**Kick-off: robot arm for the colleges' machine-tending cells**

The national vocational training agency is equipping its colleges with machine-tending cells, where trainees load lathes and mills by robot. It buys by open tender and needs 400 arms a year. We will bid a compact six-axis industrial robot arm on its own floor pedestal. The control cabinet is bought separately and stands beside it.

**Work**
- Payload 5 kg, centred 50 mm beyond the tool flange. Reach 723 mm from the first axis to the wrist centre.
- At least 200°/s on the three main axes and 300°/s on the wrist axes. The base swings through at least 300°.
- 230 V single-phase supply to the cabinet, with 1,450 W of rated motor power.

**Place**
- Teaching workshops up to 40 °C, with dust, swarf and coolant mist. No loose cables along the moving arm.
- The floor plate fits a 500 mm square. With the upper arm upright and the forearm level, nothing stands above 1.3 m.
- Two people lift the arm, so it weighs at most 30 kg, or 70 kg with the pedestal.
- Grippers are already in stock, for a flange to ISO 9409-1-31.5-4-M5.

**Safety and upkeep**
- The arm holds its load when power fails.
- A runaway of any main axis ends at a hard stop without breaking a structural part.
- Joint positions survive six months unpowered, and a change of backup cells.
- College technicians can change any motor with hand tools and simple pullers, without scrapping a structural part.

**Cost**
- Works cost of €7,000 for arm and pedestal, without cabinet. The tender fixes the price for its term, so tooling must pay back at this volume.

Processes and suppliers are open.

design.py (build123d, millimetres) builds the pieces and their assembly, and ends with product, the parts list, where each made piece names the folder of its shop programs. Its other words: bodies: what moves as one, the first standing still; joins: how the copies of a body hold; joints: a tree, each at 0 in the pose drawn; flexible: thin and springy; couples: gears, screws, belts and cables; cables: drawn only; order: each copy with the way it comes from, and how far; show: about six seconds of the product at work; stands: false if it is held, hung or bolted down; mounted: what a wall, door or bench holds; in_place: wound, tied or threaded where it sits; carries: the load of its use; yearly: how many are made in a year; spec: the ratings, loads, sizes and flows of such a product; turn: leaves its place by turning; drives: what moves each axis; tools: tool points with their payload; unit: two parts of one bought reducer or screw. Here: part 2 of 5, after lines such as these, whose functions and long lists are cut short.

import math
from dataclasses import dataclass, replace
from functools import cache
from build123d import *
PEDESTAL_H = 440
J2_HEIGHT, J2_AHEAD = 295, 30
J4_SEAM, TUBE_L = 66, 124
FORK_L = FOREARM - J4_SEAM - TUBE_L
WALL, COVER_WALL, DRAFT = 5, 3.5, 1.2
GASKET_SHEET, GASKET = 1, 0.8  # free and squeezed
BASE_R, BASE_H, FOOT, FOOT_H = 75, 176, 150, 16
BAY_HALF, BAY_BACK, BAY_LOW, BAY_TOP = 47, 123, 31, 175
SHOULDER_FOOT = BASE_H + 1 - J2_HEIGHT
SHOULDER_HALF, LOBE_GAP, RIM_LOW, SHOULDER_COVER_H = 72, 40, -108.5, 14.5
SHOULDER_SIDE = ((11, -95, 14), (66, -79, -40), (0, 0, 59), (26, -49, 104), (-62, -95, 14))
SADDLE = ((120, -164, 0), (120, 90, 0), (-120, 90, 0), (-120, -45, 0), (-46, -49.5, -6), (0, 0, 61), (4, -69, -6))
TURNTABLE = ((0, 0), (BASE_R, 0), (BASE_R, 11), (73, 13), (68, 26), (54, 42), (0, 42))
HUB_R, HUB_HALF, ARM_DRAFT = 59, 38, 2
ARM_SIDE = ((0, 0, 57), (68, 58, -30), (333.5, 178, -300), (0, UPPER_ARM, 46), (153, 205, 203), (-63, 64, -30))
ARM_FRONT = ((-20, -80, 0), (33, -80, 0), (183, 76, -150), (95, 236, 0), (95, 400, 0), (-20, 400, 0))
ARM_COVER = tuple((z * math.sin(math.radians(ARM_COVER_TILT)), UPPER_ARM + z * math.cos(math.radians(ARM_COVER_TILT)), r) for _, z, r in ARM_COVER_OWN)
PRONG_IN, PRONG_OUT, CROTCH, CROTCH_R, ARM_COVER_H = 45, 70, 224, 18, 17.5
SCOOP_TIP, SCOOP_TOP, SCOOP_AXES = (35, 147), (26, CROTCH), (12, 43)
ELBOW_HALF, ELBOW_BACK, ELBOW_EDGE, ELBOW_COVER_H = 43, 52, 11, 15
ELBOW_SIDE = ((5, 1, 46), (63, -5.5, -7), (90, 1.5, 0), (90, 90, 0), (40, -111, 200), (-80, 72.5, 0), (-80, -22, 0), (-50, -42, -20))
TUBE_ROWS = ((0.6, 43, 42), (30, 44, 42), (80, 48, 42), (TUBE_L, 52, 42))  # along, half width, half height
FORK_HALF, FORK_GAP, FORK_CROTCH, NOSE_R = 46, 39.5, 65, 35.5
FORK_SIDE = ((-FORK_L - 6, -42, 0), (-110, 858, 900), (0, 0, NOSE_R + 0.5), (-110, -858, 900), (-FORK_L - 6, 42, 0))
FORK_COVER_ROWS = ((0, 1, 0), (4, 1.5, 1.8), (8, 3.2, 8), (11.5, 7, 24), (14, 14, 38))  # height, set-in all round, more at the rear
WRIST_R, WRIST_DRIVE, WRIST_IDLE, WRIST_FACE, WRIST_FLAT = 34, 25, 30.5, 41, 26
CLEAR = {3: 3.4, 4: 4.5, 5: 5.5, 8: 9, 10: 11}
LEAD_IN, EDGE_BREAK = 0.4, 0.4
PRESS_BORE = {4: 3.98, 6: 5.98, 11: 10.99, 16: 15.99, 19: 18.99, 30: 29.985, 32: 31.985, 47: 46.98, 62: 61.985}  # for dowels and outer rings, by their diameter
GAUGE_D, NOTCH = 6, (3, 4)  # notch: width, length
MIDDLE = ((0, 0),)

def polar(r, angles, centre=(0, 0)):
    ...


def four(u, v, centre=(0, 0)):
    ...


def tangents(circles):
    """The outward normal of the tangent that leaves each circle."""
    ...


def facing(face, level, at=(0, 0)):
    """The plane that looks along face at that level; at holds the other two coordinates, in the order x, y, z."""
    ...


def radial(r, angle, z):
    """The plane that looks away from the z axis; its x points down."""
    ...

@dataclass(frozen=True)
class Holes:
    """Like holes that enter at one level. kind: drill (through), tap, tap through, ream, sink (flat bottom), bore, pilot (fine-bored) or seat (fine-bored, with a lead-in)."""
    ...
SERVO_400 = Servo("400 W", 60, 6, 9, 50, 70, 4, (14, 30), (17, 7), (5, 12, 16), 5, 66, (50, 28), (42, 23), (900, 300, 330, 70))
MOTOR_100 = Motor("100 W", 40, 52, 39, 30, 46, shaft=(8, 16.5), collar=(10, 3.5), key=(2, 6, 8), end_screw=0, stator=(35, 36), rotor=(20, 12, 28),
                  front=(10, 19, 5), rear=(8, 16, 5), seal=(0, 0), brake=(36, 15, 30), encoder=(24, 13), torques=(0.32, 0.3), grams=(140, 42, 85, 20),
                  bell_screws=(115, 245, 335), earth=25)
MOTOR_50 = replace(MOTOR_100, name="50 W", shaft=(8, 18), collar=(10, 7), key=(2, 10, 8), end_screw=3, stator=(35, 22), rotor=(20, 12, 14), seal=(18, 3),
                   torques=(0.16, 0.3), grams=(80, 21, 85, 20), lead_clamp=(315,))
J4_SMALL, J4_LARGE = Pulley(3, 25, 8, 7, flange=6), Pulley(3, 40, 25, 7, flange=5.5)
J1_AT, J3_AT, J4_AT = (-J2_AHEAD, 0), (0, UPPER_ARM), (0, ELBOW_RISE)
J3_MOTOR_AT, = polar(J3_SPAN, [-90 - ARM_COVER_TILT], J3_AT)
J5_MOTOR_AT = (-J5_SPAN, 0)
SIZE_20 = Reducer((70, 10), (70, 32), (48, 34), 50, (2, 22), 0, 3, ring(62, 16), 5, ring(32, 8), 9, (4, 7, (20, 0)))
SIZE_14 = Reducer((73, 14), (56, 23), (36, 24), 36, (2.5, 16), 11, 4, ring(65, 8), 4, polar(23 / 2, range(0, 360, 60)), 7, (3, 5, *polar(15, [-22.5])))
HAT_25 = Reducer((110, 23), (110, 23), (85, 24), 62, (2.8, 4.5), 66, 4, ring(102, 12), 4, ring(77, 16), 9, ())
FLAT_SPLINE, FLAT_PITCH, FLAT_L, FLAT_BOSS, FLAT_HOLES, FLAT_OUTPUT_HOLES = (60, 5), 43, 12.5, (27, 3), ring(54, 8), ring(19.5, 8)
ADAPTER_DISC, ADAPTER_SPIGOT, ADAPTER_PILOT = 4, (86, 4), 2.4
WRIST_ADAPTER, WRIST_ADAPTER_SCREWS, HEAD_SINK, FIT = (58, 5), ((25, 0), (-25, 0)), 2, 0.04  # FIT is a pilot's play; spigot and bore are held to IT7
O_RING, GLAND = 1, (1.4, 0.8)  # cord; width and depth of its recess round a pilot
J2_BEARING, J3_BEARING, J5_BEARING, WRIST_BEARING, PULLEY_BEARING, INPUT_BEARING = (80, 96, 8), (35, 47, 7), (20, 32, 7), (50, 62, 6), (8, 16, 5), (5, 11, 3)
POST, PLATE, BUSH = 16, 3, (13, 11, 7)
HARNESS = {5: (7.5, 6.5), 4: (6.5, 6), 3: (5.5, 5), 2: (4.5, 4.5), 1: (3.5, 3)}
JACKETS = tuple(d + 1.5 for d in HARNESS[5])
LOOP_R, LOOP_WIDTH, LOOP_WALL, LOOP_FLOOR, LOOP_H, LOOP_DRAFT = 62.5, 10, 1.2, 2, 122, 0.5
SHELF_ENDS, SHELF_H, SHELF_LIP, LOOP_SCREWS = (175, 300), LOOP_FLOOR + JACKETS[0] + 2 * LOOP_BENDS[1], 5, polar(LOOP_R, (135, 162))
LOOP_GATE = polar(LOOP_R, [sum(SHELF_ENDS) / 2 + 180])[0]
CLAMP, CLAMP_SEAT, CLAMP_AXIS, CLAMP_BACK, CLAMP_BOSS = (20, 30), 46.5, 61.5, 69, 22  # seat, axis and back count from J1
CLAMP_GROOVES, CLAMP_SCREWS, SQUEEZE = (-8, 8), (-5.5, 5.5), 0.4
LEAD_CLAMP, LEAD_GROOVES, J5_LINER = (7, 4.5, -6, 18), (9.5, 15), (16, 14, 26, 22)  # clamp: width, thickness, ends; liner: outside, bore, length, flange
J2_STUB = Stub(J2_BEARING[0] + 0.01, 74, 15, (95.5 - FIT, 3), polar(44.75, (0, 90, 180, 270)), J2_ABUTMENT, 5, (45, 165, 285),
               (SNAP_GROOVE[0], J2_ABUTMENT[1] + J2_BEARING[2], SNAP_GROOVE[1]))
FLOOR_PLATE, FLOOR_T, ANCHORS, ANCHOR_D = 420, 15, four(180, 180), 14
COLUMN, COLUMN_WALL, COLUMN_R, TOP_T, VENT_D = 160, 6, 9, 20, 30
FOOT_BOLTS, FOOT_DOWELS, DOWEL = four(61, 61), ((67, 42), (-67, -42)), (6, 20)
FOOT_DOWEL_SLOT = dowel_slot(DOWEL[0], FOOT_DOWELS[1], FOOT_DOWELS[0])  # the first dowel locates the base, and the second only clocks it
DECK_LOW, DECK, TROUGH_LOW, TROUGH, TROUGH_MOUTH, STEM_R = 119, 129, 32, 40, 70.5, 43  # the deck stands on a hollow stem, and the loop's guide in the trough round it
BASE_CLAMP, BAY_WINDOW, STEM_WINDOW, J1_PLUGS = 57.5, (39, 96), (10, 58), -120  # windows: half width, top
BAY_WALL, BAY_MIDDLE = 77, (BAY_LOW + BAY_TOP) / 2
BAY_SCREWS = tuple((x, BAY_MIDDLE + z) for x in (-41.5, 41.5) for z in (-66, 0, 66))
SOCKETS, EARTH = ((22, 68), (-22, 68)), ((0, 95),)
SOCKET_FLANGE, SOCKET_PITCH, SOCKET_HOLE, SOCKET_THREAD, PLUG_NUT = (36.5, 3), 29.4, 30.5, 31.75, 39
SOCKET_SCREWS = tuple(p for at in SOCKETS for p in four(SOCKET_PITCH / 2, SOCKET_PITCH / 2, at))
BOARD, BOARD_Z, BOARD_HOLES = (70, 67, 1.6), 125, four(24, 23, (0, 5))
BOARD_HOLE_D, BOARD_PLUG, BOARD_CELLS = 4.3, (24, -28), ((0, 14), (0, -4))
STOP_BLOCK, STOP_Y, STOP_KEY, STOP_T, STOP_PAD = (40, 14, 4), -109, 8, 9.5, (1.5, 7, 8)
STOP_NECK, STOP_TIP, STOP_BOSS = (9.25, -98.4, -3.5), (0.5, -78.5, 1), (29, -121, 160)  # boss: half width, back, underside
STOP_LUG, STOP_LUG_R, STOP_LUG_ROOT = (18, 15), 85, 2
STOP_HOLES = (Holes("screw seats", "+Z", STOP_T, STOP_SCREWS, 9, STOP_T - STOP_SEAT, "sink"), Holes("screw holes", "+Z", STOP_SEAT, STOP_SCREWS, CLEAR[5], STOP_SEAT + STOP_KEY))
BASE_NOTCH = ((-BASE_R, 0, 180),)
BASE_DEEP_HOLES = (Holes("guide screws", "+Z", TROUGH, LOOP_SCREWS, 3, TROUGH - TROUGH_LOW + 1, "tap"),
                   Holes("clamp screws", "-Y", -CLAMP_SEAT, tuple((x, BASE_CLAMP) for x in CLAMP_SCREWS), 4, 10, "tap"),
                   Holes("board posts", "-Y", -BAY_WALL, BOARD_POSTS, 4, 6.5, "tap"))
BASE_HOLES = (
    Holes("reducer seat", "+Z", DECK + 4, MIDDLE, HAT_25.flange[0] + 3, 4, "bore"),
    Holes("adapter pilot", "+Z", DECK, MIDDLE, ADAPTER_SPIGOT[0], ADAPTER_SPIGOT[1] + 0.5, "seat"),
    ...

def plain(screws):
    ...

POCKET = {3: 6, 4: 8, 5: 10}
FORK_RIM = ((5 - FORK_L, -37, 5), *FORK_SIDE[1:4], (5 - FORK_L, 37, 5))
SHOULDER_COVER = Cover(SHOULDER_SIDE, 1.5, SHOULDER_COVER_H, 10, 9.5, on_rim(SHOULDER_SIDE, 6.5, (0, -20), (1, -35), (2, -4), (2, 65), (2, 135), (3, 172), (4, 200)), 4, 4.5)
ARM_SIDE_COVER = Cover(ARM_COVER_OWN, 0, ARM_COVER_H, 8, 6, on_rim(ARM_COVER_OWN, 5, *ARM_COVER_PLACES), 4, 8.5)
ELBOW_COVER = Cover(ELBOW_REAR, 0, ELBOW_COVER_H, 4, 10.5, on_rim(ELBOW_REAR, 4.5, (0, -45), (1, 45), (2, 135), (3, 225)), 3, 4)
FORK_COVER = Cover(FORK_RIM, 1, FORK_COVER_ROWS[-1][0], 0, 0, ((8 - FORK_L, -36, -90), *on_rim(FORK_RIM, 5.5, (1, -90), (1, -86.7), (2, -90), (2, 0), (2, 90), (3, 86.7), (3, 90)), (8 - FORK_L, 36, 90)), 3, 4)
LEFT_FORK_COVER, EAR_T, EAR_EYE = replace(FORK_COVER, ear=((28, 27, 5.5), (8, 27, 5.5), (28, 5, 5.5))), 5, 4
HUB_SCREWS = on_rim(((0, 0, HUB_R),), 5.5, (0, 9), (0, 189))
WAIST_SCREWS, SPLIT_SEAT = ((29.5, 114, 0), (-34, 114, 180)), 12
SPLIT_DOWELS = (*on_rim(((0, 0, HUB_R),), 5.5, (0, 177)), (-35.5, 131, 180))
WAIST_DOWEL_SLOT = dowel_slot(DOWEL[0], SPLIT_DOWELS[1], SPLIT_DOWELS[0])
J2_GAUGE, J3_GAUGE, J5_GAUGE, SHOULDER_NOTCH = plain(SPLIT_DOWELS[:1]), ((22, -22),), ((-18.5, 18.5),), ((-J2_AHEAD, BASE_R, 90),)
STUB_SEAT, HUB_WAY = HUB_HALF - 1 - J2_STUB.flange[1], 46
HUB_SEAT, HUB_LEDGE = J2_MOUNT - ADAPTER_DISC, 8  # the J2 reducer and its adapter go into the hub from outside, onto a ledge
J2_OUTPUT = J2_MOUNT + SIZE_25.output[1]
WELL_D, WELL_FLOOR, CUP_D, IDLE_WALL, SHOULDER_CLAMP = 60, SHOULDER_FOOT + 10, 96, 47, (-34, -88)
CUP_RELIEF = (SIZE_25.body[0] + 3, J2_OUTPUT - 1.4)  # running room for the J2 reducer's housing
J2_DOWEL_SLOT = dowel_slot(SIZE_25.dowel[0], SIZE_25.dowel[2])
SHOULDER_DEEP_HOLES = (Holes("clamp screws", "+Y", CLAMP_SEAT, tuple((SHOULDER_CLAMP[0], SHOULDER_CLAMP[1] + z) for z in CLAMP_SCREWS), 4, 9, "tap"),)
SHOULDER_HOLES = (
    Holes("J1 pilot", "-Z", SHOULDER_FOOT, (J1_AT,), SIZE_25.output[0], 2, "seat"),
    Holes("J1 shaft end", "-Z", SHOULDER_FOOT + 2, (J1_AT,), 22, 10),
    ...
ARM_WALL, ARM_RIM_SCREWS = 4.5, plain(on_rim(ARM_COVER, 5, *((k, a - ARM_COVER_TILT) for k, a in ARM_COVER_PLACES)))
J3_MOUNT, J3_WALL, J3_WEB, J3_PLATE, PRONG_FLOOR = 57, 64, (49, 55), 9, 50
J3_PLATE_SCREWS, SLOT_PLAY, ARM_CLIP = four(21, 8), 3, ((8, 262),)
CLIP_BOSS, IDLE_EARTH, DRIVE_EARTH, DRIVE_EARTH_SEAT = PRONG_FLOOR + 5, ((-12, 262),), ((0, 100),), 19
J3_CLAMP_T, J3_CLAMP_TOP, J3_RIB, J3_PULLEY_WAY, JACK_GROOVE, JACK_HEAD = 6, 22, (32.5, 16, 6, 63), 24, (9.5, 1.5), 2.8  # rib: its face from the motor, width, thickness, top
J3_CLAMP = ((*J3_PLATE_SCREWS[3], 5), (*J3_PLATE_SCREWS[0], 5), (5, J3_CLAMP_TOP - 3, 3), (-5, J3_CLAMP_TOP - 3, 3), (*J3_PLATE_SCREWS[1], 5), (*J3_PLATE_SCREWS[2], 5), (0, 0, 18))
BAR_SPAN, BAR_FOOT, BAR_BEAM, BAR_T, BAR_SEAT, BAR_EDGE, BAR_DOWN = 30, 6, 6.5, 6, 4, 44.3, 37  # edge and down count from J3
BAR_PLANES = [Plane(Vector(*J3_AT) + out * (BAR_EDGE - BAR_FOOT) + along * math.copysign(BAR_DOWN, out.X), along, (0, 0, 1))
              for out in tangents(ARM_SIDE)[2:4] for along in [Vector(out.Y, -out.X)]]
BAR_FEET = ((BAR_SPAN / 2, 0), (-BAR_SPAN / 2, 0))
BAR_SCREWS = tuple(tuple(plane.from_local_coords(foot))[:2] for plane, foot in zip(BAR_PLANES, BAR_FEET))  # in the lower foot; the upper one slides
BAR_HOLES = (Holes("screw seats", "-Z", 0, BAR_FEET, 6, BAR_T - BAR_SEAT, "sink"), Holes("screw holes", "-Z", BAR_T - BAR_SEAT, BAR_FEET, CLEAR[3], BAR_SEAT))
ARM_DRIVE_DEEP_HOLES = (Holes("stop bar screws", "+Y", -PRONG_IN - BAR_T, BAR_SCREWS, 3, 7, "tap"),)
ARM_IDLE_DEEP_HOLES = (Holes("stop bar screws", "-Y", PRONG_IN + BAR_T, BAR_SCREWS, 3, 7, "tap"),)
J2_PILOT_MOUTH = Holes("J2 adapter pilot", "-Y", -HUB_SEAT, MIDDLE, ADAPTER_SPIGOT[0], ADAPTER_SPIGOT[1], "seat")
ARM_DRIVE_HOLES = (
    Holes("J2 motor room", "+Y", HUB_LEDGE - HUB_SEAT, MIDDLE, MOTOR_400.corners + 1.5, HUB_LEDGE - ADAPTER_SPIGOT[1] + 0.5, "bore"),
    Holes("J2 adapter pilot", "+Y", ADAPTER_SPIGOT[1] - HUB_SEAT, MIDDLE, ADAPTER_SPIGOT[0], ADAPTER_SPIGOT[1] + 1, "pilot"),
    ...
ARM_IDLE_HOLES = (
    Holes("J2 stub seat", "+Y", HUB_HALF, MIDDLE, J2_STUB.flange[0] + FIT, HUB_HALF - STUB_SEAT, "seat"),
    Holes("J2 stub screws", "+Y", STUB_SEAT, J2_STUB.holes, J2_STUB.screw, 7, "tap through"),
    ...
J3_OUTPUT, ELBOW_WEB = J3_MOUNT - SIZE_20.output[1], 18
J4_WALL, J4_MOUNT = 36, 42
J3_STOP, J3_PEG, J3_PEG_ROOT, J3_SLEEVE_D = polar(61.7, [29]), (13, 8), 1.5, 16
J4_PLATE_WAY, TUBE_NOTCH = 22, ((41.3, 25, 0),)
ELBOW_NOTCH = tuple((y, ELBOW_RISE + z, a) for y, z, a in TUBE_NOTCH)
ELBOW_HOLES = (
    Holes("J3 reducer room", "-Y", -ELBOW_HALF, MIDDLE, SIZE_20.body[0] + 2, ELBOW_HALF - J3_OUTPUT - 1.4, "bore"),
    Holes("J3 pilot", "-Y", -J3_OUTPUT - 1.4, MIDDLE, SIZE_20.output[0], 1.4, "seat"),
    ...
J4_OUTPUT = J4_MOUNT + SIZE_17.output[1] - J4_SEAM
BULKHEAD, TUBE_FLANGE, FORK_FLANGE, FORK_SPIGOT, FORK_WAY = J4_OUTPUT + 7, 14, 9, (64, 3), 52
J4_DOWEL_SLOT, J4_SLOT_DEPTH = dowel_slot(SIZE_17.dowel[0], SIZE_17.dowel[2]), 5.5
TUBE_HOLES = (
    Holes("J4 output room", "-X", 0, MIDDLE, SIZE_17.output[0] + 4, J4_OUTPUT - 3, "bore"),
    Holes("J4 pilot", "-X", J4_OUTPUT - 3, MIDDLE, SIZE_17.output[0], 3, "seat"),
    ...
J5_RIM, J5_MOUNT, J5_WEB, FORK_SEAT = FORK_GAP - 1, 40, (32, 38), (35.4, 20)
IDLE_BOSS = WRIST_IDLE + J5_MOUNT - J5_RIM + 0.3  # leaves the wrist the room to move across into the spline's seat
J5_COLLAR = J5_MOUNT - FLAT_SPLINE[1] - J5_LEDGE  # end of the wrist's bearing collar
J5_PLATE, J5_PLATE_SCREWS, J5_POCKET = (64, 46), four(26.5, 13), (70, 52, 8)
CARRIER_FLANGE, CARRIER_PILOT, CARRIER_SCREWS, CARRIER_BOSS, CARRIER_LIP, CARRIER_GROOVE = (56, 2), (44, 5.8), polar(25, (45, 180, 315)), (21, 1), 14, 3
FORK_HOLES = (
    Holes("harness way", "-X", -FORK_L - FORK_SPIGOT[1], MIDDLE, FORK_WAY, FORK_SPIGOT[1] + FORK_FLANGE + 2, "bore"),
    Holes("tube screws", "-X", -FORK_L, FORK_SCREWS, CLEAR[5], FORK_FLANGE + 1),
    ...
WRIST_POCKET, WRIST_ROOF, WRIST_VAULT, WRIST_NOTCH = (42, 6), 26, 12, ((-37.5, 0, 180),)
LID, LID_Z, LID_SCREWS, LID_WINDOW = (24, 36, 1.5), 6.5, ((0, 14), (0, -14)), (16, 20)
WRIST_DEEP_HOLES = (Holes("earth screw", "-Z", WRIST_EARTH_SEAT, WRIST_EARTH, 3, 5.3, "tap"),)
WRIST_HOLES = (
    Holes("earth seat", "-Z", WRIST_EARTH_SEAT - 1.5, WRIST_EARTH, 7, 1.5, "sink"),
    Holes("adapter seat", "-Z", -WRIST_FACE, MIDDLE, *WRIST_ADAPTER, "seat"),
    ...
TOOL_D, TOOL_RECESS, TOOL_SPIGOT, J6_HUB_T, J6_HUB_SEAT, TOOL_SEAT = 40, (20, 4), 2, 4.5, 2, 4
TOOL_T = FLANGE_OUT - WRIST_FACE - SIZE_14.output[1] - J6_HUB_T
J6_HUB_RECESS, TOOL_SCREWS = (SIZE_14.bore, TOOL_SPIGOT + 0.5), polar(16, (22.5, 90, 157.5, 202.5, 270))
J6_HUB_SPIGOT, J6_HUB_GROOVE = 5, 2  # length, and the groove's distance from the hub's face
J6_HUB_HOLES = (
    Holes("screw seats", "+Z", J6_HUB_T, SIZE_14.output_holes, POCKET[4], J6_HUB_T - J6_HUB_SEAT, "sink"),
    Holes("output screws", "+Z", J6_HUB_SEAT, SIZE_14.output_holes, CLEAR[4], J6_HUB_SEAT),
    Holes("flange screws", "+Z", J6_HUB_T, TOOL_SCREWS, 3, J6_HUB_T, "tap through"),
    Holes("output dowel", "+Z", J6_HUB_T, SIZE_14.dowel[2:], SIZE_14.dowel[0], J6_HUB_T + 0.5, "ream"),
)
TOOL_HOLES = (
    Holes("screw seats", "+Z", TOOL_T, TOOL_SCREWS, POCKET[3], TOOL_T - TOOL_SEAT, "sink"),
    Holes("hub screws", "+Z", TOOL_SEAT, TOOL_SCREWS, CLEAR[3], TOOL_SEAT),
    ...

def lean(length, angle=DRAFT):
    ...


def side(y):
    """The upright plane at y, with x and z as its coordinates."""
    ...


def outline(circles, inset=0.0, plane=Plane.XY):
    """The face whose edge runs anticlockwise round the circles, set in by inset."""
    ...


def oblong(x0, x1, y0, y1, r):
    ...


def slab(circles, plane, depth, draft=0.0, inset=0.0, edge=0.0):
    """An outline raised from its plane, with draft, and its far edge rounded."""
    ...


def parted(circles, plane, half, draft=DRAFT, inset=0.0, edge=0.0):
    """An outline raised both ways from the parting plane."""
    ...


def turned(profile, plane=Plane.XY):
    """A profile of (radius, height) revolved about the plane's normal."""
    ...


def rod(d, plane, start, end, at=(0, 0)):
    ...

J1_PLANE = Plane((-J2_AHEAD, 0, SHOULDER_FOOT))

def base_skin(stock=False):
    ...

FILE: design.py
def stop_lug():
    """The lug that meets the J1 stop: bevelled to lie flat on the finger, and filleted into the turntable."""
    (width, height), y = STOP_LUG, STOP_LUG[0] / 2 + STOP_LUG_ROOT
    flank = ((STOP_LUG_R + 1, width / 2 - 1.4, 0), (STOP_LUG_R - 3, width / 2, 0), (math.sqrt((BASE_R + STOP_LUG_ROOT - 0.1) ** 2 - y * y), y, -STOP_LUG_ROOT),
             (BASE_R - 1.5, y + 2, 0), (BASE_R - 9, y + 2, 0))
    with BuildPart() as lug:
        add(parted(oblong(BASE_R - 8 - J2_AHEAD, STOP_LUG_R - J2_AHEAD, SHOULDER_FOOT + 1, SHOULDER_FOOT + 1 + height, 2), Plane.XZ, y + 1, 3))
        add(slab((*flank, *((x, -y, r) for x, y, r in reversed(flank))), J1_PLANE, height + 2), mode=Mode.INTERSECT)
    return lug.part


@cache
def shoulder_block(stock=0):
    """The shoulder before the gap between its lobes is taken out."""
    with BuildPart() as skin:
        add(parted(SHOULDER_SIDE, Plane.XZ, SHOULDER_HALF + stock))
        add(turned(TURNTABLE, J1_PLANE))
        add(stop_lug())
        if not stock:
            add([box(-90, 60, y, y + 10, RIM_LOW, 0) for y in (SHOULDER_HALF, -SHOULDER_HALF - 10)], mode=Mode.SUBTRACT)
    return skin.part


def arm_gap(grow=0.0):
    """The U between the prongs, and the scoop under it that the folded forearm dips into."""
    (x0, z0), (x1, z1), (deep, wide) = SCOOP_TIP, SCOOP_TOP, SCOOP_AXES
    rise = Vector(x1 - x0, 0, z1 - z0)
    with BuildPart() as gap:
        add(slab(oblong(-PRONG_IN, PRONG_IN, CROTCH, 420, CROTCH_R), Plane.YZ.offset(-80), 160, inset=-grow))
        with BuildSketch(Plane(Vector(x0 + deep, 0, z0) - rise * 0.4)):
            Ellipse(deep + grow, wide + grow)
        extrude(amount=rise.length * 1.75, dir=rise.normalized())
    return gap.part


@cache
def arm_trunk(inset=0.0, out=PRONG_OUT):
    """The right half of the upper arm: its side view, cut to the waist and flare of its front view."""
    with BuildPart() as trunk:
        add(slab(ARM_SIDE, Plane.XZ, 84, ARM_DRAFT, inset))
        add(slab(ARM_FRONT, Plane((100, 0, 0), (0, -1, 0), (-1, 0, 0)), 200, inset=inset), mode=Mode.INTERSECT)
        fillet([e for e in trunk.edges() if e.bounding_box().max.Y < -20 and e.center().Y > -83], 7 - 0.8 * inset)
        split(bisect_by=side(-out), keep=Keep.BOTTOM)
    return trunk.part


@cache
def arm_block(stock=0):
    with BuildPart() as skin:
        add(arm_trunk(0, PRONG_OUT + stock))
        add(turned(((0, 0), (HUB_R, 0), (HUB_R - lean(HUB_HALF), HUB_HALF), (0, HUB_HALF)), Plane.XZ))
        add(slab(ARM_COVER, side(-30), PRONG_OUT + stock - 30, DRAFT, -lean(PRONG_OUT - 30)))
    return skin.part


@cache
def arm_skin():
    with BuildPart() as skin:
        add(arm_block())
        add(arm_gap(), mode=Mode.SUBTRACT)
    return skin.part


def stop_peg():
    (d, length), root = J3_PEG, J3_PEG_ROOT
    with BuildPart() as peg:
        revolve(outline(((0, -1, 0), (d / 2 + root + 1, -1, 0), (d / 2 + root + 1, -0.1, 0), (d / 2 + root, root, -root), (d / 2 - lean(length) - 1, length - 1, 1), (0, length, 0)), plane=Plane.XZ), Axis.Z)
    return peg.part


@cache
def elbow_skin(inset=0.0, back=ELBOW_BACK, front=J4_SEAM):
    with BuildPart() as skin:
        add(parted(ELBOW_SIDE, Plane.XZ, ELBOW_HALF - inset, inset=inset))
        fillet([e for e in skin.edges() if abs(e.center().Y) > ELBOW_HALF - inset - 0.1 and -70 < e.center().X < 82], ELBOW_EDGE - inset)
        split(bisect_by=Plane.YZ.offset(-back))
        split(bisect_by=Plane.YZ.offset(front), keep=Keep.BOTTOM)
        if not inset:
            add([facing(face, way * ELBOW_HALF, *J3_STOP) * stop_peg() for face, way in (("-Y", -1), ("+Y", 1))])
    return skin.part


def tube_section(x, half, high, inset=0.0):
    """A rounded square with crowned flanks; roof and floor fall away from the parting."""
    r, crown = 11, 180
    y, z = half - r - 2.5, high - r - lean(half - r)
    right = ((y, -z, r), (half - crown, 0, crown), (y, z, r), (0, high, 0))
    return outline((*right, *((-a, -b, c) for a, b, c in right)), inset, Plane.YZ.offset(x))


@cache
def tube_skin(inset=0.0):
    with BuildPart() as skin:
        loft([tube_section(*row, inset) for row in TUBE_ROWS])
    return skin.part


@cache
def fork_gap(stock=0.0):
    """The room between the prongs, less the round seats for the J5 reducer and the idle stub."""
    with BuildPart() as gap:
        add(slab(oblong(-FORK_CROTCH, 80, -FORK_GAP, FORK_GAP, 6), Plane.XY.offset(-70), 140))
        add(rod(2 * WRIST_R, Plane.XZ, J5_RIM - stock, FORK_HALF), mode=Mode.SUBTRACT)
        add(rod(2 * WRIST_R, Plane.XZ, stock - IDLE_BOSS, -FORK_HALF), mode=Mode.SUBTRACT)
    return gap.part


@cache
def fork_skin():
    with BuildPart() as skin:
        add(parted(FORK_SIDE, Plane.XZ, FORK_HALF))
        add(fork_gap(), mode=Mode.SUBTRACT)
        split(bisect_by=Plane.YZ.offset(-FORK_L))
    return skin.part


def fork_cover_outline(rear=0.0):
    return tuple((x + rear * (k in (0, 4)), z, r) for k, (x, z, r) in enumerate(FORK_RIM))


@cache
def fork_cover_skin(rows=FORK_COVER_ROWS):
    with BuildPart() as skin:
        loft([outline(fork_cover_outline(rear), inset, Plane.XY.offset(z)) for z, inset, rear in rows])
    return skin.part


@cache
def wrist_block():
    """Two round cheeks, the motor box between them, and the neck down to the J6 ring."""
    with BuildPart() as skin:
        for way, out in ((1, WRIST_DRIVE), (-1, WRIST_IDLE)):
            add(turned([(r, way * y) for r, y in ((0, 12), (24, 13), (WRIST_R - 1.5, 15.5), (WRIST_R, 17), (WRIST_R, out), (0, out))], Plane.XZ))
        add(slab(((WRIST_FLAT, -20, 0), (14, 22.5, 12), (0, 35, 0), (-14, 22.5, 12), (-WRIST_FLAT, -20, 0)), side(16), 32))
        add(turned(((0, -WRIST_FACE), (37.5, -WRIST_FACE), (37.5, -34), (36, -32), (30.5, -30), (30.5, -15), (29, -13), (0, -11))))
    return skin.part


# ================================================================ features that several pieces use
def holes(*sets):
    return [facing(s.face, s.level, at) * cutter for s in sets for cutter in [turned(s.profile())] for at in s.at]


def box(x0, x1, y0, y1, z0, z1):
    return Solid.make_box(x1 - x0, y1 - y0, z1 - z0, Plane((x0, y0, z0)))


def centred(width, height, r, at=(0, 0)):
    return oblong(at[0] - width / 2, at[0] + width / 2, at[1] - height / 2, at[1] + height / 2, r)


def bosses(plane, places, r, start, end):
    """Screw bosses with draft: radius r at start, wider toward end."""
    boss = turned(((0, start), (r, start), (r + lean(abs(end - start), 2), end), (0, end)))
    return [plane * Pos(*at[:2]) * boss for at in places]


def pockets(plane, screws, width, height):
    """Screw pockets that run out to the edge."""
    return [slab(((x, y, width / 2), (*polar(12, [a], (x, y))[0], width / 2)), plane, height) for x, y, a in screws]


def eased(profile, *corners):
    """The profile with a lead-in on the corners of these numbers."""
    out = []
    for k, p in enumerate(profile):
        near = [Vector(*profile[k - 1]), Vector(*profile[(k + 1) % len(profile)])]
        out += [tuple(Vector(*p) + (q - Vector(*p)).normalized() * LEAD_IN)[:2] for q in near] if k in corners else [p]
    return tuple(out)


# ================================================================ pedestal
def make_floor_plate():
    with BuildPart() as plate:
        with BuildSketch():
            RectangleRounded(FLOOR_PLATE, FLOOR_PLATE, 10)
            Circle(VENT_D / 2, mode=Mode.SUBTRACT)
            with Locations(*ANCHORS):
                Circle(ANCHOR_D / 2, mode=Mode.SUBTRACT)
        extrude(amount=FLOOR_T)
        chamfer([e for e in plate.faces().sort_by(Axis.Z)[-1].edges() if e.center().length > COLUMN], EDGE_BREAK)
    return plate.part


COLUMN_L = PEDESTAL_H - FLOOR_T - TOP_T


def make_column():
    with BuildPart() as column:
        with BuildSketch():
            RectangleRounded(COLUMN, COLUMN, COLUMN_R)
            RectangleRounded(COLUMN - 2 * COLUMN_WALL, COLUMN - 2 * COLUMN_WALL, COLUMN_R - COLUMN_WALL, mode=Mode.SUBTRACT)
        extrude(amount=COLUMN_L)
    return column.part


TOP_HOLES = (Holes("foot bolts", "+Z", TOP_T, FOOT_BOLTS, 10, TOP_T, "tap through"), Holes("dowels", "+Z", TOP_T, FOOT_DOWELS, PRESS_BORE[DOWEL[0]], 12, "ream"))


def make_top_plate():
    with BuildPart() as plate:
        with BuildSketch():
            RectangleRounded(COLUMN, COLUMN, COLUMN_R)
            Circle(VENT_D / 2, mode=Mode.SUBTRACT)
        extrude(amount=TOP_T)
        chamfer(plate.faces().sort_by(Axis.Z)[-1].outer_wire().edges(), EDGE_BREAK)
        add(holes(*TOP_HOLES), mode=Mode.SUBTRACT)
    return plate.part


# ================================================================ base
BASE_MOUTH, BAY_MOUTH = 62, oblong(WALL - BAY_HALF, BAY_HALF - WALL, BAY_LOW + 6, BAY_TOP - 6, 4)


@cache
def base_room():
    """Motor room, harness trough round the stem, and wiring bay, with a window from each to the next."""
    r, pad, way, stem = BASE_R - WALL, HAT_25.flange[0] / 2, ADAPTER_SPIGOT[0] / 2 - 3, STEM_R - WALL
    with BuildPart() as room:
        add(turned(((0, -30), (BASE_MOUTH, -30), (BASE_MOUTH, 13), (r, 22), (r, TROUGH_LOW - 3), (r - 3, TROUGH_LOW), (stem + 3, TROUGH_LOW), (stem, TROUGH_LOW + 3),
                    (stem, TROUGH + 20), (way, DECK_LOW - 10), (way, DECK + 2), (pad, DECK + 2), (pad, DECK_LOW), (way + WALL, DECK_LOW), (way + WALL, DECK_LOW - 10),
                    (STEM_R, TROUGH + 20), (STEM_R, TROUGH + 2), (STEM_R + 2, TROUGH), (r - 1, TROUGH), (r, TROUGH + 1), (TROUGH_MOUTH, DECK), (TROUGH_MOUTH, BASE_H + 30), (0, BASE_H + 30))))
        add(rod(LOOP_WIDTH, Plane.XY, TROUGH - 1, TROUGH + 1, LOOP_GATE))  # clears the stub of the guide's sprue
        add(slab(BAY_MOUTH, side(-BAY_BACK - 28), BAY_WALL + 1 - BAY_BACK - 28, edge=3))
        add(slab(oblong(-BAY_WINDOW[0], BAY_WINDOW[0], TROUGH, BAY_WINDOW[1], 6), side(-52), 38))
        add(slab(oblong(-STEM_WINDOW[1], -TROUGH - 3, -STEM_WINDOW[0], STEM_WINDOW[0], 4), radial(stem - 3, J1_PLUGS, 0), WALL + 5))
        add(bosses(Plane.XZ, [(0, BASE_CLAMP)], CLAMP_BOSS / 2, CLAMP_SEAT + 1.5, stem + 1), mode=Mode.SUBTRACT)
        add(box(-STOP_BOSS[0], STOP_BOSS[0], STOP_BOSS[1], -BAY_WALL, STOP_BOSS[2], BAY_TOP), mode=Mode.SUBTRACT)
        add(bosses(side(-BAY_BACK), BAY_SCREWS, 5, 3, -15), mode=Mode.SUBTRACT)
    return room.part


def make_base():
    with BuildPart() as base:
        add(base_skin())
        add(base_room(), mode=Mode.SUBTRACT)
        extrude(outline(centred(*STOP_BLOCK, (0, STOP_Y)), plane=Plane.XY.offset(BASE_H)), -STOP_KEY, mode=Mode.SUBTRACT)
        add(pockets(Plane.XY.offset(BASE_H), BASE_NOTCH, NOTCH[0], -NOTCH[1]), mode=Mode.SUBTRACT)
        for each in BASE_HOLES + BASE_DEEP_HOLES:
            add(holes(each), mode=Mode.SUBTRACT)
        add(slab(FOOT_DOWEL_SLOT, Plane.XY, DOWEL[1] / 2), mode=Mode.SUBTRACT)
    return base.part


def loop_channel(grow, floor):
    """The ring channel, grown to both sides; it widens upward."""
    low, high = (LOOP_WIDTH / 2 + grow + lean(z - LOOP_FLOOR, LOOP_DRAFT) for z in (floor, LOOP_H))
    return turned(((LOOP_R - low, floor), (LOOP_R + low, floor), (LOOP_R + high, LOOP_H), (LOOP_R - high, LOOP_H)))


def under_shelf(inset, top=LOOP_H):
    """The sector under the shelf, whose ends turn down and lean apart."""
    end = ((inset - lean(SHELF_H - SHELF_LIP + 1, 3), -1, 0), (BASE_R, -1, 0), (BASE_R, SHELF_H - inset, 0), (SHELF_LIP, SHELF_H - SHELF_LIP, SHELF_LIP - inset))
    with BuildPart() as sector:
        add(box(-BASE_R, BASE_R, -BASE_R, BASE_R, -1, top))
        for angle in (SHELF_ENDS[0] + 90, SHELF_ENDS[1] - 90):
            extrude(outline(end, plane=Plane.XZ.rotated((0, 0, angle)).offset(-BASE_R)), 2 * BASE_R, mode=Mode.INTERSECT)
    return sector.part


def make_loop_guide():
    """The channel keeps the loop upright and off the castings. Where the bend never comes, its floor is raised as a shelf for the upper run, over the base's clamp."""
    with BuildPart() as shelf:
        add(loop_channel(LOOP_WALL / 2, SHELF_H - SHELF_LIP))
        add(under_shelf(0), mode=Mode.INTERSECT)
    with BuildPart() as guide:
        add(loop_channel(LOOP_WALL, 0))
        add(loop_channel(0, LOOP_FLOOR), mode=Mode.SUBTRACT)
        add(under_shelf(0, SHELF_H - SHELF_LIP), mode=Mode.SUBTRACT)
        add(shelf.part)
        add(under_shelf(LOOP_FLOOR), mode=Mode.SUBTRACT)
        add([rod(CLEAR[3], Plane.XY, 0, LOOP_FLOOR, at) for at in LOOP_SCREWS], mode=Mode.SUBTRACT)
    return guide.part


def clamp_half(thick):
    """The harnesses run along x at z = 0; the grooves are narrower than the jackets, and squeeze them as the screws draw the halves together."""
    with BuildPart() as half:
        with BuildSketch():
            RectangleRounded(*CLAMP, 2)
            with Locations(*((x, 0) for x in CLAMP_SCREWS)):
                Circle(CLEAR[4] / 2, mode=Mode.SUBTRACT)
        extrude(amount=thick)
        for y, d in zip(CLAMP_GROOVES, JACKETS):
            r, end = (d - SQUEEZE) / 2, CLAMP[0] / 2
            add(turned(((0, -end), (r + 0.8, -end), (r, 2 - end), (r, end - 2), (r + 0.8, end), (0, end)), facing("+X", 0, (y, 0))), mode=Mode.SUBTRACT)
    return half.part


def make_loop_clamp_saddle():
    return clamp_half(CLAMP_AXIS - CLAMP_SEAT)


def make_loop_clamp_cap():
    return clamp_half(CLAMP_BACK - CLAMP_AXIS)


CONNECTOR_PLATE = oblong(-BAY_HALF, BAY_HALF, BAY_LOW + 0.5, BAY_TOP - 0.5, 3)
CONNECTOR_HOLES = (Holes("socket screws", "+Z", PLATE, SOCKET_SCREWS, 3, PLATE, "tap through"), Holes("earth screw", "+Z", PLATE, EARTH, 4, PLATE, "tap through"))


def make_connector_plate():
    with BuildPart() as plate:
        with BuildSketch():
            add(outline(CONNECTOR_PLATE))
            with Locations(*BAY_SCREWS):
                Circle(CLEAR[4] / 2, mode=Mode.SUBTRACT)
            with Locations(*SOCKETS):
                Circle(SOCKET_HOLE / 2, mode=Mode.SUBTRACT)
        extrude(amount=PLATE)
        add(holes(*CONNECTOR_HOLES), mode=Mode.SUBTRACT)
    return plate.part


STOP_KEY_OUTLINE = centred(STOP_BLOCK[0] - FIT, STOP_BLOCK[1] - FIT, STOP_BLOCK[2], (0, STOP_Y))
STOP_SIDE = (*STOP_KEY_OUTLINE[:2], STOP_NECK, STOP_TIP)
STOP_OUTLINE, STOP_RELIEF = (*STOP_SIDE, *((-x, y, r) for x, y, r in reversed(STOP_SIDE))), 0.5


def make_j1_stop():
    with BuildPart() as stop:
        extrude(outline(STOP_OUTLINE, plane=Plane.XY.offset(STOP_T)), STOP_RELIEF - STOP_T)
        extrude(outline(STOP_KEY_OUTLINE, plane=Plane.XY.offset(STOP_RELIEF)), -STOP_RELIEF - STOP_KEY)
        chamfer(stop.faces().sort_by(Axis.Z)[0].edges(), LEAD_IN)
        for each in STOP_HOLES:
            add(holes(each), mode=Mode.SUBTRACT)
    return stop.part


def make_battery_board():
    with BuildPart() as board:
        with BuildSketch():
            Rectangle(*BOARD[:2])
            with Locations(*BOARD_HOLES):
                Circle(BOARD_HOLE_D / 2, mode=Mode.SUBTRACT)
            with Locations(*(at for cell in BOARD_CELLS for at in four(23.2, 6, cell)[1::2])):  # holders for two AA cells
                Circle(2.6 / 2, mode=Mode.SUBTRACT)
        extrude(amount=BOARD[2])
    return board.part


# ================================================================ shoulder
def on_saddle(k, x, y):
    """The plane on the saddle's straight of that number, at x and y."""
    (cx, cz, r), n = SADDLE[k], tangents(SADDLE)[k]
    return Plane((x, y, cz + (r - (x - cx) * n.X) / n.Y), (0, 1, 0), (-n.X, 0, -n.Y))


# Forward, J2 meets a strip across the saddle's front, which bears on both halves of the upper arm.
J2_STRIP, J2_STRIP_SEAT = (64, 16, 5), on_saddle(6, 16, 0)
J2_STOPS, BUFFER_D, BUFFER_STUD = [on_saddle(3, -68, y) for y in (-17, 17)], 12, 5  # backward, a buffer under each half


@cache
def shoulder_gap():
    """The saddle between the lobes, the cup for the J2 reducer and the well over the J1 screws."""
    with BuildPart() as gap:
        add(slab(SADDLE, side(LOBE_GAP), 2 * LOBE_GAP))
        add(turned(((0, 30), (CUP_D / 2 + 0.5, 30), (CUP_D / 2 - 0.5, J2_OUTPUT - 5), (CUP_D / 2 - 2.5, J2_OUTPUT - 3), (0, J2_OUTPUT - 3)), Plane.XZ))
        add(turned(((0, 11), (WELL_D / 2 - 2, 11), (WELL_D / 2 - 0.5, 13), (WELL_D / 2 + 1, 90), (0, 90)), J1_PLANE))
    return gap.part


@cache
def shoulder_room():
    """One hollow from cover to cover, under the saddle."""
    with BuildPart() as room:
        add(parted(SHOULDER_SIDE, Plane.XZ, SHOULDER_HALF + 25, inset=WALL))
        add(turned(((0, 7), (66, 7), (68, 10), (62.5, 24), (50, 37), (0, 37)), J1_PLANE))
        add(slab(SADDLE, side(IDLE_WALL + 1), IDLE_WALL + 1 + LOBE_GAP + WALL, inset=-WALL), mode=Mode.SUBTRACT)
        add(rod(CUP_D + 16, Plane.XZ, 0, SHOULDER_HALF + 2), mode=Mode.SUBTRACT)
        add(rod(WELL_D + 2 * WALL, J1_PLANE, 0, 80), mode=Mode.SUBTRACT)
        add(bosses(Plane.XZ, [SHOULDER_CLAMP], CLAMP_BOSS / 2, -CLAMP_SEAT - 1.5, -WELL_D / 2), mode=Mode.SUBTRACT)
        for way in (1, -1):
            add(bosses(Plane.XZ, SHOULDER_COVER.screws, 5, way * (SHOULDER_HALF + 2), way * (SHOULDER_HALF - 15)), mode=Mode.SUBTRACT)
    return room.part


def make_shoulder():
    with BuildPart() as shoulder:
        add(shoulder_block())
        add(shoulder_gap(), mode=Mode.SUBTRACT)
        add(shoulder_room(), mode=Mode.SUBTRACT)
        add(rod(CUP_RELIEF[0], Plane.XZ, LOBE_GAP, CUP_RELIEF[1]), mode=Mode.SUBTRACT)
        for each in SHOULDER_HOLES + SHOULDER_DEEP_HOLES:
            add(holes(each), mode=Mode.SUBTRACT)
        add(slab(J2_DOWEL_SLOT, side(-J2_OUTPUT), SHOULDER_HALF - J2_OUTPUT), mode=Mode.SUBTRACT)
        add([rod(4, seat, 1, -BUFFER_STUD - 1.5) for seat in J2_STOPS], mode=Mode.SUBTRACT)
        add(pockets(Plane.XY.offset(SHOULDER_FOOT), SHOULDER_NOTCH, *NOTCH), mode=Mode.SUBTRACT)
    return shoulder.part


# ================================================================ upper arm: two halves, dowelled and screwed
def at_bars(circles):
    """An outline in the frame of a J3 stop bar, laid on the prong's front and on its rear edge."""
    return [[(*tuple(plane.from_local_coords((x, y)))[:2], r) for x, y, r in circles] for plane in BAR_PLANES]


BAR_END = BAR_SPAN / 2 + BAR_FOOT + 0.5
BAR_POCKETS = at_bars(oblong(-BAR_END, BAR_END, -BAR_FOOT, 2.2 * BAR_FOOT, BAR_FOOT))


def prong_pocket(floor):
    """The hollow under a side cover."""
    with BuildPart() as pocket:
        add(slab(ARM_COVER, side(-PRONG_OUT - 3), floor - PRONG_OUT - 3, 2, WALL))
        add(bosses(Plane.XZ, ARM_RIM_SCREWS, 4.5, PRONG_OUT + 4, floor - 1), mode=Mode.SUBTRACT)
        for backing in at_bars(oblong(-BAR_END - 4, BAR_END + 4, -BAR_FOOT - 4.5, 3 * BAR_FOOT, BAR_FOOT + 2)):
            add(slab(backing, side(-PRONG_IN), BAR_T + WALL, 2), mode=Mode.SUBTRACT)
        add(bosses(Plane.XZ, BAR_SCREWS, 5, PRONG_IN + BAR_T + 11, PRONG_IN), mode=Mode.SUBTRACT)
    return pocket.part

def arm_room(out):
    """The hollow of hub, waist and flare, open to the split."""
    with BuildPart() as room:
        add(arm_trunk(ARM_WALL, out))
        add(arm_gap(ARM_WALL), mode=Mode.SUBTRACT)
        add(box(-80, 80, -90, 10, CROTCH - 2, 420), mode=Mode.SUBTRACT)
        for places, r in ((HUB_SCREWS, 7), (SPLIT_DOWELS[:1], 6.5), (WAIST_SCREWS[:1], 9)):
            add(bosses(Plane.XZ, places, r, -1, 50), mode=Mode.SUBTRACT)
        add(slab([(x, z, 9) for x, z, _ in (WAIST_SCREWS[1], SPLIT_DOWELS[1])], side(1), 51, -2), mode=Mode.SUBTRACT)
    return room.part


@cache
def belt_room():
    with BuildPart() as room:
        add(prong_pocket(PRONG_FLOOR))
        add(slab(oblong(-60, 60, 130, CROTCH + 5, 0), side(-40), J3_WEB[1] + 1.5 - 40, 2), mode=Mode.SUBTRACT)
        (x, z), (face, width, thick, top) = J3_MOTOR_AT, J3_RIB
        add(slab(oblong(x - width / 2, x + width / 2, z + face - 2, z + face + thick, 2), side(-J3_WEB[1]), top - J3_WEB[1], 2), mode=Mode.SUBTRACT)
        add(slab(((60, 300, 0), (60, 400, 0), (-60, 400, 0), (-60, 300, 0), (*J3_AT, 42.5)), side(-40), J3_WALL + 0.5 - 40, 2), mode=Mode.SUBTRACT)
    return room.part


@cache
def arm_drive_room():
    with BuildPart() as room:
        add(arm_room(J3_WEB[0] - 1.5))
        add(rod(2 * HUB_R - 1, Plane.XZ, HUB_SEAT - HUB_LEDGE, HUB_HALF), mode=Mode.SUBTRACT)
        add(bosses(Plane.XZ, DRIVE_EARTH, 6, DRIVE_EARTH_SEAT - 1.5, 40), mode=Mode.SUBTRACT)
        add(bosses(Plane.XZ, [J3_AT], SIZE_20.body[0] / 2 - 1.5, J3_MOUNT - 1.5, 40))
    return room.part


J3_MOTOR_POCKET = centred(SERVO_400.frame + 2, SERVO_400.frame + 1 + SLOT_PLAY, 9, J3_MOTOR_AT)
J3_SLOTS = four(*J3_PLATE_SCREWS[0], J3_MOTOR_AT)
J3_CLAMP_SEAT = tuple((J3_MOTOR_AT[0] + x, J3_MOTOR_AT[1] + z, r) for x, z, r in (
    *((x, z + math.copysign(SLOT_PLAY / 2, z), r + 1) for x, z, r in J3_CLAMP[:2]), (8, J3_RIB[0] - 6, 6), (-8, J3_RIB[0] - 6, 6),
    *((x, z + math.copysign(SLOT_PLAY / 2, z - 1), r + 1) for x, z, r in J3_CLAMP[4:])))
JACK_ROOM = oblong(J3_MOTOR_AT[0] - JACK_GROOVE[0] / 2, J3_MOTOR_AT[0] + JACK_GROOVE[0] / 2, J3_MOTOR_AT[1] + J3_CLAMP_TOP - SLOT_PLAY, J3_MOTOR_AT[1] + J3_RIB[0], 2.5)


def make_upper_arm_drive_half():
    with BuildPart() as arm:
        add(arm_skin())
        add(arm_drive_room(), mode=Mode.SUBTRACT)
        add(belt_room(), mode=Mode.SUBTRACT)
        add([slab(pocket, side(-PRONG_IN), BAR_T) for pocket in BAR_POCKETS], mode=Mode.SUBTRACT)
        add(slab(J3_CLAMP_SEAT, side(-J3_WEB[1]), J3_RIB[3] - J3_WEB[1]), mode=Mode.SUBTRACT)
        add(slab(JACK_ROOM, side(-J3_WEB[1]), -JACK_GROOVE[1]), mode=Mode.SUBTRACT)
        extrude(outline(J3_MOTOR_POCKET, plane=Plane.XZ), J3_WEB[0], mode=Mode.SUBTRACT)
        with BuildSketch(side(-J3_WEB[0])):  # slots to tension the J3 belt
            with Locations(*J3_SLOTS):
                SlotCenterToCenter(SLOT_PLAY, 5, rotation=90)
        extrude(amount=J3_WEB[1] - J3_WEB[0], mode=Mode.SUBTRACT)
        for each in (*ARM_DRIVE_HOLES, *ARM_DRIVE_DEEP_HOLES, J2_PILOT_MOUTH):
            add(holes(each), mode=Mode.SUBTRACT)
        add(slab(WAIST_DOWEL_SLOT, Plane.XZ, DOWEL[1] / 2), mode=Mode.SUBTRACT)
    return arm.part


@cache
def arm_idle_room():
    with BuildPart() as room:
        add(arm_room(PRONG_FLOOR + 3))
        add(bosses(Plane.XZ, [J3_MOTOR_AT], SERVO_400.brake[0] / 2 + SLOT_PLAY, PRONG_FLOOR + 6.5, 40))
        add(bosses(Plane.XZ, MIDDLE, HUB_R - 3, STUB_SEAT - 7, HUB_HALF), mode=Mode.SUBTRACT)
        add(bosses(Plane.XZ, MIDDLE, HUB_WAY - 1, HUB_HALF + 15, 20))
        add([rod(9, Plane.XZ, STUB_SEAT - 7, HUB_HALF - 1, at) for at in J2_STUB.holes], mode=Mode.SUBTRACT)
    return room.part


@cache
def harness_room():
    with BuildPart() as room:
        add(prong_pocket(PRONG_FLOOR + 1))
        add(bosses(Plane.XZ, ARM_CLIP, 6, CLIP_BOSS, PRONG_FLOOR), mode=Mode.SUBTRACT)
        add(bosses(Plane.XZ, IDLE_EARTH, 6, CLIP_BOSS + 1.5, PRONG_FLOOR), mode=Mode.SUBTRACT)
    return room.part


def make_upper_arm_idle_half():
    with BuildPart() as arm:
        add(arm_skin())
        add(arm_idle_room(), mode=Mode.SUBTRACT)
        add(harness_room(), mode=Mode.SUBTRACT)
        add([slab(pocket, side(-PRONG_IN), BAR_T) for pocket in BAR_POCKETS], mode=Mode.SUBTRACT)
        mirror(about=Plane.XZ, mode=Mode.REPLACE)
        add(pockets(side(SPLIT_SEAT), HUB_SCREWS, POCKET[4], -36), mode=Mode.SUBTRACT)
        add(pockets(side(SPLIT_SEAT), WAIST_SCREWS + SPLIT_DOWELS[1:], POCKET[5], -36), mode=Mode.SUBTRACT)
        for each in ARM_IDLE_HOLES + ARM_IDLE_DEEP_HOLES:
            add(holes(each), mode=Mode.SUBTRACT)
    return arm.part


def make_j3_stop_bar():
    with BuildPart() as bar:
        with BuildSketch() as plan:
            with Locations((0, BAR_FOOT - BAR_BEAM / 2)):
                Rectangle(BAR_SPAN, BAR_BEAM)
            with Locations(*BAR_FEET):
                Circle(BAR_FOOT)
            fillet([v for v in plan.vertices() if abs(v.X) < BAR_SPAN / 2 - 1], 1)
        extrude(amount=BAR_T)
        for each in BAR_HOLES:
            add(holes(each), mode=Mode.SUBTRACT)
    return bar.part


# ================================================================ elbow and forearm
@cache
def elbow_room():
    """Room for the J4 motor and its belt."""
    with BuildPart() as room:
        add(elbow_skin(ARM_WALL, ELBOW_BACK + 20, J4_WALL - 0.5))
        add(bosses(Plane.XZ, MIDDLE, SIZE_20.body[0] / 2 + 5.5, ELBOW_WEB - 1, ELBOW_HALF), mode=Mode.SUBTRACT)
        add(bosses(Plane.XZ, MIDDLE, J3_BEARING[1] / 2 + WALL, J3_BEARING[2] + 2 - ELBOW_HALF, -ELBOW_HALF), mode=Mode.SUBTRACT)
        add(bosses(Plane.XZ, J3_GAUGE, GAUGE_D, J3_BEARING[2] + 2 - ELBOW_HALF, -ELBOW_HALF), mode=Mode.SUBTRACT)
        for screw in ELBOW_COVER.screws:  # the boss beside the J3 reducer's seat runs into it
            add(bosses(Plane.YZ, [screw], 4.5, -ELBOW_BACK - 3, (18 if max(screw[:2]) < 0 else 11) - ELBOW_BACK), mode=Mode.SUBTRACT)
        add(rod(2 * round(J4_LARGE.r + 5), Plane.YZ, J4_MOUNT - J4_SHAFT - 2, J4_WALL - 0.5, J4_AT))  # running room for pulley and belt
    return room.part


def make_elbow():
    with BuildPart() as elbow:
        add(elbow_skin())
        add(elbow_room(), mode=Mode.SUBTRACT)
        add(pockets(Plane.YZ.offset(J4_SEAM), ELBOW_NOTCH, NOTCH[0], -NOTCH[1]), mode=Mode.SUBTRACT)
        for each in ELBOW_HOLES:
            add(holes(each), mode=Mode.SUBTRACT)
    return elbow.part


@cache
def tube_room():
    with BuildPart() as room:
        add(tube_skin(ARM_WALL))
        add(box(BULKHEAD + 1, TUBE_L - TUBE_FLANGE, -60, 60, -60, 60), mode=Mode.INTERSECT)
        fillet(room.faces().filter_by(Plane.YZ).edges(), 3)
    return room.part


def make_forearm_tube():
    with BuildPart() as tube:
        add(tube_skin())
        add(tube_room(), mode=Mode.SUBTRACT)
        add(pockets(Plane.YZ, TUBE_NOTCH, *NOTCH), mode=Mode.SUBTRACT)
        for each in TUBE_HOLES:
            add(holes(each), mode=Mode.SUBTRACT)
        add(slab(J4_DOWEL_SLOT, Plane.YZ.offset(J4_OUTPUT), J4_SLOT_DEPTH), mode=Mode.SUBTRACT)
    return tube.part


@cache
def fork_room():
    """Room for the J5 motor, open to the left cover, with a window to the belt side."""
    with BuildPart() as room:
        add(parted(FORK_SIDE, Plane.XZ, FORK_HALF + 20, inset=ARM_WALL))
        add(box(FORK_FLANGE + 1 - FORK_L, -FORK_CROTCH - WALL, WALL - FORK_HALF, 80, -60, 60), mode=Mode.INTERSECT)
        add(box(J5_MOTOR_AT[0] - J5_POCKET[0] / 2 - WALL, 0, -60, -J5_WEB[0], -60, 60), mode=Mode.SUBTRACT)
        for way in (1, -1):
            add(bosses(Plane.XZ, FORK_COVER.screws, 4, way * (FORK_HALF + 2), way * (FORK_HALF - 12.5)), mode=Mode.SUBTRACT)
        add(slab(centred(MOTOR_100.frame + 1 + SLOT_PLAY, MOTOR_100.frame + 3, 5, J5_MOTOR_AT), side(-20), 25))
        add(slab(centred(*J5_POCKET, J5_MOTOR_AT), side(-J5_WEB[1] - 1.5), 25, inset=2))
    return room.part


def make_forearm_fork():
    with BuildPart() as fork:
        add(fork_skin())
        add(turned(eased(((0, 0), ((FORK_SPIGOT[0] - FIT) / 2, 0), ((FORK_SPIGOT[0] - FIT) / 2, FORK_SPIGOT[1]), (0, FORK_SPIGOT[1])), 2), facing("-X", -FORK_L)))
        add(fork_room(), mode=Mode.SUBTRACT)
        extrude(outline(centred(*J5_POCKET, J5_MOTOR_AT), plane=side(-J5_WEB[1])), 10, mode=Mode.SUBTRACT)
        extrude(outline(centred(2 * FORK_SEAT[0], 2 * FORK_SEAT[0], FORK_SEAT[1]), plane=Plane.YZ.offset(FORK_FLANGE - FORK_L)), 6, mode=Mode.SUBTRACT)
        add(rod(FLAT_SPLINE[0], Plane.XZ, J5_RIM, J5_MOUNT), mode=Mode.SUBTRACT)  # seat of the circular spline, and its O-ring's recess
        add(rod(CARRIER_PILOT[0] + 2 * GLAND[0], Plane.XZ, J5_RIM, J5_MOUNT + GLAND[1]), mode=Mode.SUBTRACT)
        for each in FORK_HOLES:
            add(holes(each), mode=Mode.SUBTRACT)
    return fork.part


# ================================================================ wrist
@cache
def wrist_room():
    """The motor's pocket, vaulted to follow the cheeks."""
    half = WRIST_POCKET[0] / 2
    with BuildPart() as room:
        low = -WRIST_FACE - 25
        add(slab(((half, low, 0), *oblong(-half, half, low, WRIST_ROOF, WRIST_VAULT)[1:3], (-half, low, 0)), side(half), 2 * half))
        fillet([e for e in room.faces().filter_by(Plane.XZ).edges() if e.center().Z > low + 1], WRIST_POCKET[1])
    return room.part


RING_ROOM, COLLAR_D, COLLAR_STEP = 2 * WRIST_R + 1.4, WRIST_BEARING[0] + 0.01, (WRIST_BEARING[0] + 3, J5_COLLAR - WRIST_BEARING[2])


def make_wrist_body():
    with BuildPart() as wrist:
        add(wrist_block())
        add(rod(RING_ROOM, Plane.XZ, WRIST_DRIVE, J5_MOUNT), mode=Mode.SUBTRACT)  # running room for the J5 ring
        add(rod(COLLAR_STEP[0], Plane.XZ, WRIST_DRIVE, COLLAR_STEP[1]))
        add(turned(eased(((0, WRIST_DRIVE), (COLLAR_D / 2, WRIST_DRIVE), (COLLAR_D / 2, J5_COLLAR), (0, J5_COLLAR)), 2), Plane.XZ))
        add(wrist_room(), mode=Mode.SUBTRACT)
        add(pockets(Plane.XY.offset(-WRIST_FACE), WRIST_NOTCH, *NOTCH), mode=Mode.SUBTRACT)
        extrude(outline(centred(*LID_WINDOW, 3.5, (0, LID_Z)), plane=Plane.YZ.offset(WRIST_FLAT)), -6, mode=Mode.SUBTRACT)
        for each in WRIST_HOLES + WRIST_DEEP_HOLES:
            add(holes(each), mode=Mode.SUBTRACT)
    return wrist.part


def make_wrist_lid():
    with BuildPart() as lid:
        with BuildSketch():
            RectangleRounded(*LID[:2], 3)
            with Locations(*LID_SCREWS):
                Circle(CLEAR[3] / 2, mode=Mode.SUBTRACT)
        extrude(amount=LID[2])
    return lid.part


def make_j6_lead_clamp():
    """Sits on the J6 motor's barrel, and presses both leads onto the brake just before their plugs; its screw lies on the x axis."""
    (width, thick, heel, toe), m = LEAD_CLAMP, MOTOR_50
    with BuildPart() as clamp:
        add(box(0, m.barrel / 2 + thick, -width / 2, width / 2, -toe, -heel))
        Hole(m.barrel / 2)
        add(rod(CLEAR[3], Plane.YZ, 0, m.barrel), mode=Mode.SUBTRACT)
        for z, d in zip(LEAD_GROOVES, HARNESS[1]):
            with Locations((0, 0, -z)):
                Torus((m.brake[0] + d) / 2 - SQUEEZE, d / 2, mode=Mode.SUBTRACT)
    return clamp.part


def flange_profile(thick, recess, length):
    spigot = (SIZE_14.bore - FIT) / 2
    return eased(((0, -length), (spigot, -length), (spigot, 0), (TOOL_D / 2, 0), (TOOL_D / 2, thick),
                  (recess[0] / 2, thick), (recess[0] / 2, thick - recess[1]), (0, thick - recess[1])), 1, 3, 4, 5)


J6_HUB_PROFILE, TOOL_PROFILE = flange_profile(J6_HUB_T, J6_HUB_RECESS, J6_HUB_SPIGOT), flange_profile(TOOL_T, TOOL_RECESS, TOOL_SPIGOT)


def drilled_disc(profile, sets):
    with BuildPart() as disc:
        add(turned(profile))
        for each in sets:
            add(holes(each), mode=Mode.SUBTRACT)
    return disc.part


def make_j6_hub():
    with BuildPart() as hub:
        add(drilled_disc(J6_HUB_PROFILE, J6_HUB_HOLES))
        with Locations((0, 0, -J6_HUB_GROOVE - GLAND[0])):
            add(washer(SIZE_14.bore + 1, SIZE_14.bore - 2 * GLAND[1], GLAND[0]), mode=Mode.SUBTRACT)
    return hub.part


def make_tool_flange():
    return drilled_disc(TOOL_PROFILE, TOOL_HOLES)


# ================================================================ covers and gaskets
FORK_COVER_INSIDE = ((-1, 4.3, 0), (3, 5, 3), (6, 6.3, 15), (8.6, 9.6, 29), (10.6, 15.5, 38))


@cache
def cover_skin(c):
    return fork_cover_skin() if c.outline is FORK_RIM else slab(c.outline, Plane.XY, c.height, c.draft, c.inset, c.edge)


@cache
def cover_room(c):
    with BuildPart() as room:
        if c.outline is FORK_RIM:
            add(fork_cover_skin(FORK_COVER_INSIDE))
        else:
            add(slab(c.outline, Plane.XY, c.height - COVER_WALL, c.draft, c.inset + COVER_WALL, c.edge - COVER_WALL))
        add(bosses(Plane.XY, c.screws, POCKET[c.screw] / 2 + 2.5, -2, c.height), mode=Mode.SUBTRACT)
    return room.part


def cover(c, mirrored=False):
    with BuildPart() as shell:
        add(cover_skin(c))
        if c.ear:
            add(slab(c.ear, Plane.XY, EAR_T, 5))
            add(rod(EAR_EYE, Plane.XY, 0, EAR_T, c.ear[0][:2]), mode=Mode.SUBTRACT)
        add(cover_room(c), mode=Mode.SUBTRACT)
        add(pockets(Plane.XY.offset(c.seat), c.screws, POCKET[c.screw], c.height), mode=Mode.SUBTRACT)
        with Locations(*plain(c.screws)):
            Hole(CLEAR[c.screw] / 2)
        if mirrored:
            mirror(about=Plane.YZ, mode=Mode.REPLACE)
    return shell.part


def make_right_shoulder_cover():
    return cover(SHOULDER_COVER)


def make_left_shoulder_cover():
    return cover(SHOULDER_COVER, mirrored=True)


def make_upper_arm_cover():
    return cover(ARM_SIDE_COVER)


def make_elbow_cover():
    return cover(ELBOW_COVER)


def make_forearm_cover():
    return cover(FORK_COVER)


def make_left_forearm_cover():
    return cover(LEFT_FORK_COVER)


def gasket(circles, inset, screws, screw):
    with BuildPart() as sheet:
        with BuildSketch(mode=Mode.PRIVATE) as window:
            add(outline(circles, inset + 4))
            with Locations(*plain(screws)):
                Circle(CLEAR[screw] / 2 + 3, mode=Mode.SUBTRACT)
        with BuildSketch():
            add(outline(circles, inset))
            add(window.sketch, mode=Mode.SUBTRACT)
            with Locations(*plain(screws)):
                Circle(CLEAR[screw] / 2, mode=Mode.SUBTRACT)
        extrude(amount=GASKET_SHEET)
    return sheet.part


def cover_gasket(c):
    return gasket(c.outline, c.inset, c.screws, c.screw)


def make_bay_gasket():
    return gasket(CONNECTOR_PLATE, 0.5, BAY_SCREWS, 4)


def make_shoulder_gasket():
    return cover_gasket(SHOULDER_COVER)


def make_upper_arm_gasket():
    return cover_gasket(ARM_SIDE_COVER)


def make_wrist_gasket():
    return gasket(centred(*LID[:2], 3), 0, LID_SCREWS, 3)


def make_dust_ring():
    """Wipes the turntable's underside."""
    return washer(2 * BASE_R - 1, 2 * (BASE_R - WALL) + 1, 1.5)


def make_elbow_gasket():
    return cover_gasket(ELBOW_COVER)


def make_forearm_gasket():
    return cover_gasket(FORK_COVER)


# ================================================================ made parts of the drives
def gland(pilot):
    """The O-ring recess at the mouth of a motor's pilot bore."""
    return (pilot / 2, GLAND[1]), (pilot / 2 + GLAND[0], GLAND[1]), (pilot / 2 + GLAND[0], 0)


ADAPTER_T = ADAPTER_DISC + ADAPTER_SPIGOT[1]

def adapter_profile(g, pilot):
    return eased((*gland(SERVO_400.pilot), ((ADAPTER_SPIGOT[0] - FIT) / 2, 0), ((ADAPTER_SPIGOT[0] - FIT) / 2, ADAPTER_SPIGOT[1]), (g.flange[0] / 2, ADAPTER_SPIGOT[1]),
                  (g.flange[0] / 2, ADAPTER_T), ((pilot - FIT) / 2, ADAPTER_T), ((pilot - FIT) / 2, ADAPTER_T + ADAPTER_PILOT),
                  (SERVO_400.pilot / 2, ADAPTER_T + ADAPTER_PILOT)), 0, 3, 8, 9)
